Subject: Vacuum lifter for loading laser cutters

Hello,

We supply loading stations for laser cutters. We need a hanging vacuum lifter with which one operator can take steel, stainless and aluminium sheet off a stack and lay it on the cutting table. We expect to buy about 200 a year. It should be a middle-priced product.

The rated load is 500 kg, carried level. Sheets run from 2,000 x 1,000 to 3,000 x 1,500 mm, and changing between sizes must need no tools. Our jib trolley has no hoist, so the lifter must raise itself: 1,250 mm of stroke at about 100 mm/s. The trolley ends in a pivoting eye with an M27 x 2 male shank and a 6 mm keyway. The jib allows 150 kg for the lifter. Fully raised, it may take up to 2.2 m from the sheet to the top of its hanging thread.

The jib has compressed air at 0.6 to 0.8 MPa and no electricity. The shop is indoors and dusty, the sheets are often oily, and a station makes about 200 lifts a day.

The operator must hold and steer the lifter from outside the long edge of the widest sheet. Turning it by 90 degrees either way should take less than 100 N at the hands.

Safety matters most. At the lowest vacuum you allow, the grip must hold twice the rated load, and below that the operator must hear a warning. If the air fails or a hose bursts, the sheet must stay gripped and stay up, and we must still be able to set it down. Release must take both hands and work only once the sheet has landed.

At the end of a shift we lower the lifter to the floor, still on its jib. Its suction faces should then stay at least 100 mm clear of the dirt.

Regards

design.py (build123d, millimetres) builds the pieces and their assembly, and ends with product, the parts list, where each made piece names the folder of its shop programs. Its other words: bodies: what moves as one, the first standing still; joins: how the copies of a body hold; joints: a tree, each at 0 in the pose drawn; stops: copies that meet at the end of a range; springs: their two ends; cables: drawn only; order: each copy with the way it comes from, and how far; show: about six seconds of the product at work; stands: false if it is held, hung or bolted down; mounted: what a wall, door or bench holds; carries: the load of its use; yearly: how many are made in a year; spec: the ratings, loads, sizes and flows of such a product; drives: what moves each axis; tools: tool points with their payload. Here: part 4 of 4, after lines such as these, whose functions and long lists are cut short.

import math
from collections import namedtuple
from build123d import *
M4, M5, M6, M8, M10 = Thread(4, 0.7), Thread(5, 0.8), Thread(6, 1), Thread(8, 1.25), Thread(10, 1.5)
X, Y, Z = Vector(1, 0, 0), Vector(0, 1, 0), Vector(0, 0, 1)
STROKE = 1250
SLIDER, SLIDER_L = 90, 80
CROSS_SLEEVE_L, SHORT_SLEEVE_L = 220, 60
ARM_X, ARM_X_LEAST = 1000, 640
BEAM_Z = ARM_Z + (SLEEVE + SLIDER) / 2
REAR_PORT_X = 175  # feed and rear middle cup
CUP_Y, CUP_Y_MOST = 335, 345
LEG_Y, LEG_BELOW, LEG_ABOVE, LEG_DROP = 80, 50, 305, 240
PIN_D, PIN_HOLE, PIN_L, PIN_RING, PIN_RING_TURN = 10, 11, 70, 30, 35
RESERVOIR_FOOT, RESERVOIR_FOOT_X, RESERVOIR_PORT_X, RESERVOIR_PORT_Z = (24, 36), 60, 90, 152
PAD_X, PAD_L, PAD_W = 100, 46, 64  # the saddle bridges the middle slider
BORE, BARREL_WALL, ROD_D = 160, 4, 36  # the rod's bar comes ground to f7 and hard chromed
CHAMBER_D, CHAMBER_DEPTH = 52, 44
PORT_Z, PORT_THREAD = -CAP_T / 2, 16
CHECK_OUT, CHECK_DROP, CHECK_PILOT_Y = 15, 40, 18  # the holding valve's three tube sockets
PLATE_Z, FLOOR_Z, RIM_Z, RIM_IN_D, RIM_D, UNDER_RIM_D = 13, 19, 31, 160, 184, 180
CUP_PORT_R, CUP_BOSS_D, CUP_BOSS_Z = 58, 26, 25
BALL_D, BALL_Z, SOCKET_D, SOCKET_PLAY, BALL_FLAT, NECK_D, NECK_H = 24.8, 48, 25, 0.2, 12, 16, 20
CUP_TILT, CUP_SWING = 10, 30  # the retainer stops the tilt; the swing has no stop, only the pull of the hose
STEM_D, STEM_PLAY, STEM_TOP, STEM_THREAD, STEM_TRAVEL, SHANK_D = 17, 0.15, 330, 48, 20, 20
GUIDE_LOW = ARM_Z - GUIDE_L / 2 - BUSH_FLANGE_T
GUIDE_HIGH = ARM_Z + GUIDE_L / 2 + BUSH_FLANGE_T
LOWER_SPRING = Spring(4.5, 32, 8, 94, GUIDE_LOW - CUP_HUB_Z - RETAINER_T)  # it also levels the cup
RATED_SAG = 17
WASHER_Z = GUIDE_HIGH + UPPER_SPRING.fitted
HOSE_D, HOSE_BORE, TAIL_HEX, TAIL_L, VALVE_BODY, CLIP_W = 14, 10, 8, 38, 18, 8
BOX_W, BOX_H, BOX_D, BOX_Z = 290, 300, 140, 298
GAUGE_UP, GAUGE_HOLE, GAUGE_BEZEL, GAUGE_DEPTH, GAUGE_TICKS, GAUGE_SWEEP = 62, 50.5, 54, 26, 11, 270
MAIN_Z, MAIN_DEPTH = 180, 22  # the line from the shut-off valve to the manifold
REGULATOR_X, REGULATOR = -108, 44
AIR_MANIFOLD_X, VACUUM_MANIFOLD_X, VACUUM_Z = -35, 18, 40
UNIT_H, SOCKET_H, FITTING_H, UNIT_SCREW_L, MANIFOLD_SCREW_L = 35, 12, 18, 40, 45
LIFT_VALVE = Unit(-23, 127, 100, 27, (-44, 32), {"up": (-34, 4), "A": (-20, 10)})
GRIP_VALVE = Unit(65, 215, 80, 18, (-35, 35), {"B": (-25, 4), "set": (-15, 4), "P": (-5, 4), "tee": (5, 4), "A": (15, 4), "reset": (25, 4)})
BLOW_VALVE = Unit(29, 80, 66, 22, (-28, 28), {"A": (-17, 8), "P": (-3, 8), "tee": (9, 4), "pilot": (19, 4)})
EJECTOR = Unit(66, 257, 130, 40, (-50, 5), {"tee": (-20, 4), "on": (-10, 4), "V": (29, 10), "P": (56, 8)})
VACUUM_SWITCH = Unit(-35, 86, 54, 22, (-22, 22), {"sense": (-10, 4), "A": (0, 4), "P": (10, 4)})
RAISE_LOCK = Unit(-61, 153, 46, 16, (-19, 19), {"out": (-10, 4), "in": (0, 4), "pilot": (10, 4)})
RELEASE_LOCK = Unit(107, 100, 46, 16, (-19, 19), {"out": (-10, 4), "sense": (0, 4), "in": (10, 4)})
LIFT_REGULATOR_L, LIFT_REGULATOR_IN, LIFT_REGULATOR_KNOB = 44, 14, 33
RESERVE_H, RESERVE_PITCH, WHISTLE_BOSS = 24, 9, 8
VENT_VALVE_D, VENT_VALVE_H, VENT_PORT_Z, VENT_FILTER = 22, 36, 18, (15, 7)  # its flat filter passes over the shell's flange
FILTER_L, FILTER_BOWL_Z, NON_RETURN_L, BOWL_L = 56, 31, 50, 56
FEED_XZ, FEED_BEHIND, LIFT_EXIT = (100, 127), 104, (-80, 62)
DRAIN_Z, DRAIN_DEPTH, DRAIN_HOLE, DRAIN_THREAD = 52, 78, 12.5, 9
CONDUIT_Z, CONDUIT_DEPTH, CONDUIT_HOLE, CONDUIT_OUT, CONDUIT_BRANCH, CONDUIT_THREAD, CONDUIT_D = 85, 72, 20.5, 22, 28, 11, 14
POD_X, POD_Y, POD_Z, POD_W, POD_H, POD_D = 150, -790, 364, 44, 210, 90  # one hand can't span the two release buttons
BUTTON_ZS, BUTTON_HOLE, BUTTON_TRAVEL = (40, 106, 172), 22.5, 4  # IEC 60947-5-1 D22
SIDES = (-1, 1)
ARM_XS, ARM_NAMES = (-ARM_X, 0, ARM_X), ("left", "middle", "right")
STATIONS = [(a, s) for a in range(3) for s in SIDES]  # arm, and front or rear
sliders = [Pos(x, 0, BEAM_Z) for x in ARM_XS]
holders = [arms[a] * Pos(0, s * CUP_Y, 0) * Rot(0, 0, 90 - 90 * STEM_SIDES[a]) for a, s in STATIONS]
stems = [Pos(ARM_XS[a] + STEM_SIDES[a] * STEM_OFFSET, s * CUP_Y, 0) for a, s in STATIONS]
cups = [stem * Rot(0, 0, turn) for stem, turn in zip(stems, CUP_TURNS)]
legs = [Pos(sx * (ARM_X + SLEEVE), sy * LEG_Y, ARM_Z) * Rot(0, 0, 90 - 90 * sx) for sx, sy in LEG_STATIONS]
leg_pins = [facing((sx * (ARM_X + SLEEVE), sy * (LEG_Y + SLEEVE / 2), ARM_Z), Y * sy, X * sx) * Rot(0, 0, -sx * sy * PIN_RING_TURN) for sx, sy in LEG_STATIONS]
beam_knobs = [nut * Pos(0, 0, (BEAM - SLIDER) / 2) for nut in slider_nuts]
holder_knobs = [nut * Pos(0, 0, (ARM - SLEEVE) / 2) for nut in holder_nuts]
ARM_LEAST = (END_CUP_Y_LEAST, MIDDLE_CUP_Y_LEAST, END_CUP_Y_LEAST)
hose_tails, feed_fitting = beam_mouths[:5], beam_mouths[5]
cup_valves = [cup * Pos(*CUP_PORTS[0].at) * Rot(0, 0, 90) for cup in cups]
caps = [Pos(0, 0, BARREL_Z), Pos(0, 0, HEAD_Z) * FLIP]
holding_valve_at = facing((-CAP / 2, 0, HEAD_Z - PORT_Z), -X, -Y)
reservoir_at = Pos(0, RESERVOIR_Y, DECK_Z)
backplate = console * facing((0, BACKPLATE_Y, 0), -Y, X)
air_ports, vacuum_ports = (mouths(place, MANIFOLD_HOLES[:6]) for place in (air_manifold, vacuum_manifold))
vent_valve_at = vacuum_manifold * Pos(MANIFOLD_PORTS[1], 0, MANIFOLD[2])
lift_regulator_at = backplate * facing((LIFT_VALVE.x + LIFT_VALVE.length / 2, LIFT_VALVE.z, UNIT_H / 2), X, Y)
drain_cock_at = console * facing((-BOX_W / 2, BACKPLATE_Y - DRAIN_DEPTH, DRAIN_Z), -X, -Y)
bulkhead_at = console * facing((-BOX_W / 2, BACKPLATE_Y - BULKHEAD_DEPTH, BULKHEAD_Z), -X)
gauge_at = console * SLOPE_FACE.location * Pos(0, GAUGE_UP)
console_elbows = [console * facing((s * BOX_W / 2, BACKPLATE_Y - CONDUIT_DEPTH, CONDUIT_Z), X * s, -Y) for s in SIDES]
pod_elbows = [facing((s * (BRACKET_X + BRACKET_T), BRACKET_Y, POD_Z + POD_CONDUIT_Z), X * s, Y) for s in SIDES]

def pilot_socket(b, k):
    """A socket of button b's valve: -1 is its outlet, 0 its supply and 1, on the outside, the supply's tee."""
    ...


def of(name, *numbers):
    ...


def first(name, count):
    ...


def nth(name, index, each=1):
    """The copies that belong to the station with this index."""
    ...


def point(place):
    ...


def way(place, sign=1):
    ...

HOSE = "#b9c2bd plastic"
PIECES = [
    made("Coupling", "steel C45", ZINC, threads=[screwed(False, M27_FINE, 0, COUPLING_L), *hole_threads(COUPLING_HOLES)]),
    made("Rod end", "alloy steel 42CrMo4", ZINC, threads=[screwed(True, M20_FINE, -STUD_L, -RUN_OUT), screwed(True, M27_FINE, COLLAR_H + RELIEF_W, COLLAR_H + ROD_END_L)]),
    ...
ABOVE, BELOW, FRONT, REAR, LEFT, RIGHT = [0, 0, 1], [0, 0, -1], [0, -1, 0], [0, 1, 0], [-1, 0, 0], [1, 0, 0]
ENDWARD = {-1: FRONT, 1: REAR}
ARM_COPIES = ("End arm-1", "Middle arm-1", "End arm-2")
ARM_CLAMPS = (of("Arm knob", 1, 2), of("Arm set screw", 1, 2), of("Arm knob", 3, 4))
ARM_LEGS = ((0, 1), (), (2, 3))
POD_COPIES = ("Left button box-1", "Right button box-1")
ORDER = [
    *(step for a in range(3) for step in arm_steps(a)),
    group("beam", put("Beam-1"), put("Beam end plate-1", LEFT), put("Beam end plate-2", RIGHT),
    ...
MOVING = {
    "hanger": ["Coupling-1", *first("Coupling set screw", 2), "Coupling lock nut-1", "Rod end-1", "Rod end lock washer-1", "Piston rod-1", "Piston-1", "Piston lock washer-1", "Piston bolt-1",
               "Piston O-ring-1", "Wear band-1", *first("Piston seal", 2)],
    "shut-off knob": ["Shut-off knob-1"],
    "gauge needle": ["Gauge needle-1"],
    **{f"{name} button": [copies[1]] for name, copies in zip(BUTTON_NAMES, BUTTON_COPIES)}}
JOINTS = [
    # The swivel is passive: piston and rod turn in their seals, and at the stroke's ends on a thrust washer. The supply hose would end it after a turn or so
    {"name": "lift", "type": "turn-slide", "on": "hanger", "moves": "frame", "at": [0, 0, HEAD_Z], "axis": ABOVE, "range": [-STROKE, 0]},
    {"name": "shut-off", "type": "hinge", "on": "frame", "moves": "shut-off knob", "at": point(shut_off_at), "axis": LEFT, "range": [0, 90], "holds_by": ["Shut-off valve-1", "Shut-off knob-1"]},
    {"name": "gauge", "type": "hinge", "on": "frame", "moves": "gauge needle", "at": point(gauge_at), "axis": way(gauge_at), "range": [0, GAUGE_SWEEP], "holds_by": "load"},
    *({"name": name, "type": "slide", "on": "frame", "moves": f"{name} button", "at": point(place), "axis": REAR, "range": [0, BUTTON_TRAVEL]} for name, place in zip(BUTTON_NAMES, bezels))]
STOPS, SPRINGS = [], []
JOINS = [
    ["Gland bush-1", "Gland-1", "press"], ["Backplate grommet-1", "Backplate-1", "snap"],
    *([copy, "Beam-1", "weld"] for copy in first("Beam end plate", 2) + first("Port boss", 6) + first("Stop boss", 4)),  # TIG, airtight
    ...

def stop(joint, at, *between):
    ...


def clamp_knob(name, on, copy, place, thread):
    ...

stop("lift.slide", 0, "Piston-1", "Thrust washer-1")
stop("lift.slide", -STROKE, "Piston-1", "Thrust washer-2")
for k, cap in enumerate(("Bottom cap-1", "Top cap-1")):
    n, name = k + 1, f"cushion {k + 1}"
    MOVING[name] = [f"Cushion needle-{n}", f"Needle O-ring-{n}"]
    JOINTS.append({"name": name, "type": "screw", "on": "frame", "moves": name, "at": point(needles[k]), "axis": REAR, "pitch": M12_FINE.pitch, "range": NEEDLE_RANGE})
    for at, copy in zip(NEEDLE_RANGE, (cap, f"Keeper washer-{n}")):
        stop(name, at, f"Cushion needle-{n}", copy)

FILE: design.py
for k in range(2):
    n = k + 1
    JOINS += [[f"Handle-{n}", "Cross tube-1", "weld"], [f"Handle-{n}", f"Handle foot-{n}", "weld"],
              *([plug, f"Handle-{n}", "press"] for plug in nth("Handle plug", k, 2)),
              *([f"Button box {side} side-{n}", POD_COPIES[k], "weld"] for side in ("outer", "inner")),
              *([nut, POD_COPIES[k], "press"] for nut in nth("Box clinch nut", k, 2)), *([nut, f"Button box outer side-{n}", "press"] for nut in nth("Side clinch nut", k, 2))]

ARM_RANGES = ((0, ARM_X - ARM_X_LEAST), (SLIDER_L / 2 - PAD_X, PAD_X - SLIDER_L / 2), (ARM_X_LEAST - ARM_X, 0))
ARM_STOPS = (of("Beam stop screw", 1, 3), of("Saddle pad", 1, 2), of("Beam stop screw", 4, 2))
for a, side in enumerate(ARM_NAMES):
    n, name, sleeves = a + 1, f"{side} arm", of("Leg sleeve", *(k + 1 for k in ARM_LEGS[a]))
    MOVING[name] = [f"Beam slider-{n}", f"Slider weld nut-{n}", f"Cross sleeve-{n}", ARM_COPIES[a], *ARM_CLAMPS[a], *sleeves, *nth("Arm rivet nut", a, 4),
                    *(copy for piece in ("Sleeve weld nut", "Outer stop screw", "Inner stop screw", "Arm cap") for copy in nth(piece, a, 2))]
    JOINS += [[f"Slider weld nut-{n}", f"Beam slider-{n}", "weld"], *([copy, f"Cross sleeve-{n}", "weld"] for copy in (f"Beam slider-{n}", *nth("Sleeve weld nut", a, 2), *sleeves)),
              *([cap, ARM_COPIES[a], "press"] for cap in nth("Arm cap", a, 2)), *([nut, ARM_COPIES[a], "crimp"] for nut in nth("Arm rivet nut", a, 4))]
    JOINTS.append({"name": name, "type": "slide", "on": "frame", "moves": name, "at": point(sliders[a]), "axis": RIGHT, "range": list(ARM_RANGES[a]),
                   "after": {f"{side} knob": 360}, "holds_by": [f"Beam knob-{n}", "Beam-1"]})
    clamp_knob(f"{side} knob", name, f"Beam knob-{n}", beam_knobs[a], M10)
    for at, copy in zip(ARM_RANGES[a], ARM_STOPS[a]):
        stop(name, at, f"Beam slider-{n}", copy)
    for k in ARM_LEGS[a]:
        m = k + 1
        MOVING[f"leg {m}"] = [f"{piece}-{m}" for piece in ("Leg", "Leg cap", "Leg foot", "Leg rivet nut", "Leg stop screw")]
        MOVING[f"leg pin {m}"] = [f"Leg pin-{m}"]
        JOINS += [[f"Leg cap-{m}", f"Leg-{m}", "press"], [f"Leg foot-{m}", f"Leg-{m}", "press"], [f"Leg rivet nut-{m}", f"Leg-{m}", "crimp"]]
        JOINTS += [{"name": f"leg pin {m}", "type": "slide", "on": name, "moves": f"leg pin {m}", "at": point(leg_pins[k]), "axis": way(leg_pins[k]), "range": [0, PIN_L + 5], "comes_out": True},
                   {"name": f"leg {m}", "type": "slide", "on": name, "moves": f"leg {m}", "at": point(legs[k]), "axis": ABOVE, "range": [-LEG_DROP, LEG_BELOW - SHORT_SLEEVE_L / 2],
                    "after": {f"leg pin {m}": PIN_L + 5}, "holds_by": [f"Leg pin-{m}", f"Leg-{m}"]}]
        stop(f"leg {m}", -LEG_DROP, f"Leg stop screw-{m}", f"Leg sleeve-{m}")
        stop(f"leg {m}", LEG_BELOW - SHORT_SLEEVE_L / 2, f"Leg foot-{m}", f"Leg sleeve-{m}")

for k, (a, s) in enumerate(STATIONS):
    n, (low, high) = k + 1, nth("Stem bush", k, 2)
    holder, stem, cup = f"holder {n}", f"stem {n}", f"cup {n}"
    MOVING[holder] = [low, high, *(f"{piece}-{n}" for piece in ("Holder sleeve", "Holder weld nut", "Stem guide", "Stop sleeve", "Upper spring"))]
    MOVING[stem] = [f"{piece}-{n}" for piece in ("Stem", "Ball end", "Stem pin", "Lower spring", "Stem washer", "Stem nut", "Stem lock nut")]
    MOVING[cup] = [*(f"{piece}-{n}" for piece in ("Cup plate", "Sealing ring", "Ball retainer", "Cup valve")), f"Port plug-{n + 2}", f"Hose end-{n + 6}", f"Hose clip-{n + 6}", *nth("Retainer screw", k, 4)]
    JOINS += [[f"Stem guide-{n}", f"Holder sleeve-{n}", "weld"], [f"Holder weld nut-{n}", f"Holder sleeve-{n}", "weld"],
              [low, f"Stem guide-{n}", "press"], [high, f"Stem guide-{n}", "press"], [f"Sealing ring-{n}", f"Cup plate-{n}", "snap"], [f"Stem pin-{n}", f"Ball end-{n}", "press"]]
    JOINTS += [{"name": holder, "type": "slide", "on": f"{ARM_NAMES[a]} arm", "moves": holder, "at": point(holders[k]), "axis": ENDWARD[s], "range": [ARM_LEAST[a] - CUP_Y, CUP_Y_MOST - CUP_Y],
                "after": {f"holder knob {n}": 360}, "holds_by": [f"Holder knob-{n}", ARM_COPIES[a]]},
               {"name": stem, "type": "slide", "on": holder, "moves": stem, "at": point(stems[k] * Pos(0, 0, GUIDE_LOW)), "axis": ABOVE, "range": [-STEM_TRAVEL, STEM_TRAVEL]},
               {"name": cup, "type": "ball", "on": stem, "moves": cup, "at": point(stems[k] * Pos(0, 0, BALL_Z)), "axis": ABOVE,
                "range": {"tilt": [-CUP_TILT, CUP_TILT], "lean": [-CUP_TILT, CUP_TILT], "turn": [-CUP_SWING, CUP_SWING]}}]
    clamp_knob(f"holder knob {n}", holder, f"Holder knob-{n}", holder_knobs[k], M8)
    stop(holder, ARM_LEAST[a] - CUP_Y, f"Holder sleeve-{n}", f"Inner stop screw-{n}")
    stop(holder, CUP_Y_MOST - CUP_Y, f"Holder sleeve-{n}", f"Outer stop screw-{n}")
    stop(stem, -STEM_TRAVEL, f"Stem washer-{n}", f"Stop sleeve-{n}")
    stop(stem, STEM_TRAVEL, f"Ball end-{n}", low)
    SPRINGS += [{"copy": f"Upper spring-{n}", "from": [holder, point(stems[k] * Pos(0, 0, GUIDE_HIGH))], "to": [stem, point(stems[k] * Pos(0, 0, WASHER_Z))]},
                {"copy": f"Lower spring-{n}", "from": [cup, point(stems[k] * Pos(0, 0, GUIDE_LOW - LOWER_SPRING.fitted))], "to": [holder, point(stems[k] * Pos(0, 0, GUIDE_LOW))]}]

ALL_COPIES = [copy for step in ORDER for part in step.get("steps", [step]) for copy in part["put"] if not copy.startswith("@")]
BODIES = {"hanger": MOVING["hanger"], "frame": [copy for copy in ALL_COPIES if not any(copy in body for body in MOVING.values())], **MOVING}


# ---------------------------------------------------------------- hoses and tubes
def piped(d, finish, *corners):
    """A tube on the frame: straights, joined by bends of 3.4 diameters' radius."""
    corners = [Vector(c) for c in corners]
    ways = [(b - a).normalized() for a, b in zip(corners, corners[1:])]
    through = [(corners[0], ways[0])]
    for corner, before, after in zip(corners[1:], ways, ways[1:]):
        half, radius = math.radians(before.get_angle(after)) / 2, 3.4 * d
        through += [(corner - before * radius * math.tan(half), before), (corner + after * radius * math.tan(half), after)]
    through.append((corners[-1], ways[-1]))
    kept = [p for p, q in zip(through, through[1:]) if (p[0] - q[0]).length > 0.5] + through[-1:]
    return {"d": d, "finish": finish, "through": [["frame", list(at), list(along)] for at, along in kept]}


def inside(x, z, depth):
    return (backplate * Pos(x, z, depth)).position


def port(unit, name):
    return inside(unit.x + unit.ports[name][0], unit.z, UNIT_H + SOCKET_H)


def tip(place):
    return (place * Pos(0, 0, FITTING_H)).position


def ahead(at, depth):
    """Straight out of a port, to this depth from the backplate."""
    return [at, Vector(at.X, inside(0, 0, depth).Y, at.Z)]


def line(d, finish, one, other, *between):
    """A tube in the console. Each end is a list of corners, from its socket outward; those between are x, height and depth."""
    return piped(d, finish, *one, *(inside(*corner) for corner in between), *reversed(other))


def hose(start, out, k, *between):
    """A vacuum hose from a tail to cup k. Each point between names the body that it follows."""
    points = [(start * Pos(0, 0, TAIL_L)).position, *(Vector(x, y, z) for _, x, y, z in between), (cup_valves[k] * Pos(0, 0, TAIL_L)).position]
    ways = [Vector(out), *(((b - a).normalized() + (c - b).normalized()).normalized() for a, b, c in zip(points, points[1:], points[2:])), -Z]
    bodies = ["frame", *(body for body, *_ in between), f"cup {k + 1}"]
    return {"d": HOSE_D, "finish": HOSE, "through": [[body, list(at), list(along)] for body, at, along in zip(bodies, points, ways)]}


def core(elbow, k):
    """Where core k of a pilot bundle leaves its elbow."""
    return (elbow * Pos(2.2 * (-1) ** k, 2.2 * (-1) ** (k // 2), -2)).position


def from_bundle(side, k, x):
    start = core(console_elbows[side], k)
    return [start, Vector(x, start.Y, start.Z)]


def to_button(side, k, b, socket):
    start, end = core(pod_elbows[side], k), pilot_socket(b, socket).position
    return piped(4, PILOT, start, (SIDES[side] * (POD_X - 3 - 2 * k), start.Y, start.Z), (end.X, start.Y, end.Z), end)


def button_link(a, b):
    start, end = pilot_socket(a, 1).position, pilot_socket(b, 0).position
    return piped(4, PILOT, start, start + Y * 15, end + Y * 15, end)


AIR, VACUUM, PILOT, CLEAR = "#2a7fd4 plastic", "#d8dcd8 plastic", "black plastic", "#d5dcd9 plastic"
holding_port = (holding_valve_at * Pos(0, -CHECK_DROP, CHECK_OUT)).position
holding_pilot, holding_sense = ((holding_valve_at * Pos(s * CHECK_PILOT_Y, SOCKET_H - CHECK_DROP, CHECK_OUT + 6)).position for s in (1, -1))
regulator_out = inside(REGULATOR_X + REGULATOR / 2 + SOCKET_H, MAIN_Z, MAIN_DEPTH)
non_return_out = inside(VACUUM_MANIFOLD_X + FILTER_L + NON_RETURN_L, VACUUM_Z, UNIT_H + SOCKET_H)
lift_regulator_in = (lift_regulator_at * Pos(0, UNIT_H / 2 + SOCKET_H, LIFT_REGULATOR_IN)).position
reserve_outs = [(air_ports[4] * Pos(s * RESERVE_PITCH / 2, 0, RESERVE_H)).position for s in SIDES]
vent_pilot, vent_gauge = ((vent_valve_at * Pos(0, y, z)).position for y, z in ((0, VENT_VALVE_H + SOCKET_H), (-VENT_VALVE_D / 2 - SOCKET_H, VENT_PORT_Z)))
reservoir_port = (reservoir_at * Pos(RESERVOIR_PORT_X, -FITTING_H, RESERVOIR_PORT_Z)).position
bowl_drain = inside(REGULATOR_X, MAIN_Z - REGULATOR / 2 - BOWL_L - SOCKET_H, MAIN_DEPTH)
cock_in = (drain_cock_at * Pos(0, 0, -DRAIN_THREAD - SOCKET_H)).position
bulkhead_in = (bulkhead_at * Pos(0, 0, -3 - SOCKET_H)).position
gauge_in, gauge_back = ((gauge_at * Pos(0, 0, -GAUGE_DEPTH - z)).position for z in (SOCKET_H, SOCKET_H + 18))


def down_the_cylinder(start, across, out, z):
    """From the holding valve through the roof's grommet, beside its middle by across and out, down to this height."""
    x, depth = LIFT_EXIT[0] + across, LIFT_EXIT[1] + out
    knee = inside(x, BOX_H + 90 + 8 * out, depth)
    return [start, Vector(start.X, start.Y, knee.Z + 360), knee, inside(x, z, depth)]


def through_the_back(up, depth):
    """From beside the barrel through the rear grommets, so far above their middle, to this depth."""
    return [inside(FEED_XZ[0], FEED_XZ[1] + up, at) for at in (-FEED_BEHIND, depth)]


def from_beam(depth):
    back, inner = through_the_back(-2, depth)
    return [tip(feed_fitting), Vector(REAR_PORT_X, 140, BEAM_Z), Vector(REAR_PORT_X, 140, back.Z), back, inner]


def from_reservoir(depth):
    return [reservoir_port, reservoir_port - Y * 60, *through_the_back(6.5, depth)]


# There is no electric supply. Air, 0.6 to 0.8 MPa, 700 l/min: inlet plug, shut-off valve, filter-regulator, air manifold.
# Reserve: the reserve valve charges the 2 l reservoir, which feeds grip valve, whistle and lower button, also when the supply is lost.
# Raise: the button pilots the lift valve through the raise lock; A feeds the upper chamber through the holding valve.
#   Letting go, or losing the supply, vents A: the holding valve shuts and the load stays up.
# Lower: the button opens the holding valve with reserve air, and the chamber empties through the lift valve's throttle.
# Grip: the green button sets the grip valve, which starts the ejector; it empties the beam through non-return valve, filter and vacuum manifold.
#   When the supply is lost, non-return valve, blow-off valve and vent valve are all shut, and the beam's 11 l hold the sheet.
# Warning: while the grip is set and the vacuum is short of -60 kPa, the vacuum switch sounds the whistle and shuts the raise lock.
#   The whistle leaves the reservoir's last 0.3 MPa for lowering.
# Release: the two red buttons and the release lock are in series; they reset the grip valve and open the blow-off valve.
# Vent: while the grip is off, the grip valve's other outlet holds the vent valve open, so that cups which the frame has pressed flat don't carry the sheet.
# Sensors: gauge and vacuum switch, on the cup side of the non-return valve; release lock, on the chamber side of the holding valve.
# Left bundle: supply, release, grip, raise. Right bundle: reserve air, lower, release in, release out.
CABLES = [
    hose(hose_tails[0], Z, 0, ("frame", -602, -60, 460), ("left arm", -790, -230, 312)),
    hose(hose_tails[1], Z, 1, ("frame", -690, 70, 448), ("left arm", -874, 280, 252)),
    hose(hose_tails[2], Z, 4, ("frame", 620, -70, 428), ("right arm", 849, -200, 331), ("holder 5", 945, -280, 165)),
    hose(hose_tails[3], Z, 5, ("frame", 680, 55, 431), ("right arm", 890, 240, 290), ("holder 6", 945, 295, 165)),
    hose(bulkhead_at, -X, 2, ("frame", -288, -210, 385), ("frame", -348, -225, 280), ("frame", -290, -260, 200), ("middle arm", -177, -310, 152)),
    hose(hose_tails[4], Y, 3, ("frame", -150, 210, 265), ("middle arm", -82, 365, 200)),
    *(piped(CONDUIT_D, "black rubber", a, a + Y * 60, (a + b) / 2 + Vector(4 * s, 0, -18), b - Y * 60, b)
      for s, a, b in zip(SIDES, *([(elbow * Pos(CONDUIT_BRANCH - 10, 0, CONDUIT_OUT)).position for elbow in elbows] for elbows in (pod_elbows, console_elbows)))),
    # supply
    piped(10, AIR, regulator_out, tip(air_ports[0])),
    line(10, AIR, ahead(tip(air_ports[1]), 92), ahead(lift_regulator_in, 92)),
    line(8, AIR, ahead(tip(air_ports[3]), 98), ahead(port(BLOW_VALVE, "P"), 98)),
    line(8, AIR, ahead(tip(air_ports[5]), 87), ahead(port(EJECTOR, "P"), 89)),
    line(4, PILOT, ahead(tip(air_ports[2]), 97), from_bundle(0, 0, -122)),
    line(6, CLEAR, [bowl_drain, bowl_drain - Z * 21], [cock_in, cock_in + X * 25]),
    # reserve air
    line(4, PILOT, ahead(reserve_outs[0], 78), ahead(port(GRIP_VALVE, "P"), 78)),
    line(4, AIR, ahead(reserve_outs[1], 102), from_reservoir(30)),
    line(4, PILOT, ahead(port(GRIP_VALVE, "tee"), 59), from_bundle(1, 0, 122), (80, 75, 91)),
    # raise and lower
    line(4, PILOT, from_bundle(0, 3, -113), ahead(port(RAISE_LOCK, "in"), 60)),
    line(4, PILOT, ahead(port(RAISE_LOCK, "out"), 68), ahead(port(LIFT_VALVE, "up"), 68)),
    line(10, CLEAR, ahead(port(LIFT_VALVE, "A"), 111), down_the_cylinder(holding_port, -3, 0, 188)),
    line(4, CLEAR, from_bundle(1, 1, 53), down_the_cylinder(holding_pilot, 4, 3, 244)),
    # grip and warning
    line(4, PILOT, from_bundle(0, 2, -92), ahead(port(GRIP_VALVE, "set"), 112)),
    line(4, PILOT, ahead(port(GRIP_VALVE, "A"), 61), ahead(port(EJECTOR, "on"), 61)),
    line(4, PILOT, ahead(port(EJECTOR, "tee"), 59), ahead(port(VACUUM_SWITCH, "P"), 59), (-10, 150, 81)),
    line(4, PILOT, ahead(port(VACUUM_SWITCH, "A"), 93), ahead(port(RAISE_LOCK, "pilot"), 94)),
    # release
    line(4, PILOT, from_bundle(0, 1, -122), from_bundle(1, 2, 122), (-105, 90, 62), (-25, 65, 88)),
    line(4, PILOT, from_bundle(1, 3, 71), ahead(port(RELEASE_LOCK, "in"), 113)),
    line(4, CLEAR, ahead(port(RELEASE_LOCK, "sense"), 97), down_the_cylinder(holding_sense, 4, -3, 249), (55, 170, 101)),
    line(4, PILOT, ahead(port(RELEASE_LOCK, "out"), 62), ahead(port(BLOW_VALVE, "pilot"), 62)),
    line(4, PILOT, ahead(port(BLOW_VALVE, "tee"), 66), ahead(port(GRIP_VALVE, "reset"), 66), (45, 135, 95)),
    line(4, PILOT, ahead(port(GRIP_VALVE, "B"), 90), ahead(vent_pilot, 105), (30, 155, 118)),
    # vacuum
    line(10, VACUUM, ahead(port(EJECTOR, "V"), 100), ahead(non_return_out, 99)),
    line(12, VACUUM, ahead(tip(vacuum_ports[1]), 102), from_beam(93)),
    line(4, VACUUM, [vent_gauge, vent_gauge + Z * 4], [gauge_in, gauge_back], (26, 170, 62)),
    line(8, VACUUM, ahead(tip(vacuum_ports[3]), 96), ahead(port(BLOW_VALVE, "A"), 96)),
    line(10, VACUUM, ahead(tip(vacuum_ports[4]), 93), [bulkhead_in, bulkhead_in + X * 34]),
    line(4, VACUUM, ahead(tip(vacuum_ports[5]), 71), ahead(port(VACUUM_SWITCH, "sense"), 71), (-65, 65, 75)),
    # button boxes
    to_button(0, 0, 0, 0), to_button(0, 1, 0, -1), to_button(0, 2, 1, -1), to_button(0, 3, 2, -1), button_link(0, 1), button_link(1, 2),
    to_button(1, 0, 4, 0), to_button(1, 1, 4, -1), to_button(1, 2, 3, 0), to_button(1, 3, 3, -1),
]

PAYLOAD, LIFT_BAR, SUPPLY_BAR, GRIP_BAR, VACUUM_BAR = 500, 4.2, 8, 0.6, 0.9
PAYLOAD_N = round(9.81 * PAYLOAD)
PULL = round(LIFT_BAR / 10 * math.pi / 4 * (BORE ** 2 - ROD_D ** 2))  # the lift regulator allows no more
ALL_STEMS = [f"stem {n}" for n in range(1, 7)]

product = {
    "name": "Pneumatic six-cup vacuum sheet lifter, 500 kg",
    "yearly": 200,
    "pieces": {name: piece for entry in PIECES for name, piece in entry.items()},
    "bodies": BODIES,
    "joins": JOINS,
    "joints": JOINTS,
    "stops": STOPS,
    "springs": SPRINGS,
    "drives": [{"joint": "lift.slide", "by": ["Barrel-1", "Piston-1"], "rated": PULL, "peak": PULL, "speed": 100, "brake": True}],
    "tools": [{"on": "Beam-1", "at": [0, 0, 0], "payload_kg": PAYLOAD}],
    "cables": CABLES,
    "order": ORDER,
    "show": [
        {"move": {"left knob": 360, "right knob": 360, **{f"holder knob {n}": 360 for n in range(1, 7)}}, "seconds": 0.4},
        {"move": {"left arm": 200, "right arm": -200, **{f"holder {n}": -60 for n in range(1, 7)}}, "seconds": 0.9},
        {"move": {"left knob": 0, "right knob": 0, **{f"holder knob {n}": 0 for n in range(1, 7)}, "lower": BUTTON_TRAVEL}, "seconds": 0.3},
        {"move": {"lift.slide": -STROKE}, "seconds": 1.5},
        {"move": {"lower": 0, "grip": BUTTON_TRAVEL, "gauge": GRIP_BAR * GAUGE_SWEEP}, "seconds": 0.3},
        {"move": {"grip": 0, "raise": BUTTON_TRAVEL, "lift.slide": RATED_SAG - STROKE, **dict.fromkeys(ALL_STEMS, -RATED_SAG)}, "seconds": 0.4},
        {"move": {"lift.slide": -300}, "seconds": 1.2},
        {"move": {"raise": 0, "lift.turn": 45}, "seconds": 0.7},
        {"move": {"lower": BUTTON_TRAVEL, "lift.slide": RATED_SAG - STROKE}, "seconds": 1},
        {"move": {"lift.slide": -STROKE, **dict.fromkeys(ALL_STEMS, 0)}, "seconds": 0.2},
        {"move": {"lower": 0, "left release": BUTTON_TRAVEL, "right release": BUTTON_TRAVEL, "gauge": 0}, "seconds": 0.3}],
    "carries": [{"on": first("Cup plate", 6), "newtons": PAYLOAD_N}],
    # Unhooked, it rests on its cups and tips at 30 degrees. On its legs it would tip at 6, so they serve only while the jib holds it.
    "stands": False,
    "mounted": ["Coupling-1"],
    "spec": {"grams": 120000, "mates": [["Coupling-1", "M27x2"]],
             "work": [{"drive": "lift.slide", "by": "fluid", "out": "lift.slide", "travel": STROKE, "newtons": PAYLOAD_N, "rated": PULL}],
             "loads": [{"in": "Barrel-1", "bar": SUPPLY_BAR}, {"in": "Beam-1", "bar": VACUUM_BAR}, *({"in": copy, "bar": VACUUM_BAR} for copy in first("Cup plate", 6))],
             "flows": [{"of": "air", "bar": VACUUM_BAR, "in": point(cups[0] * Pos(CUP_PORT_R, 0, PLATE_Z + 1)), "out": point(cup_valves[0] * Pos(0, 0, TAIL_L - 2)), "bore": 7},
                       {"of": "air", "bar": SUPPLY_BAR, "in": point(holding_valve_at), "out": point(caps[1] * Pos(-(CHAMBER_D + ROD_D) / 4, 0, PORT_Z)), "bore": 7}]},
}
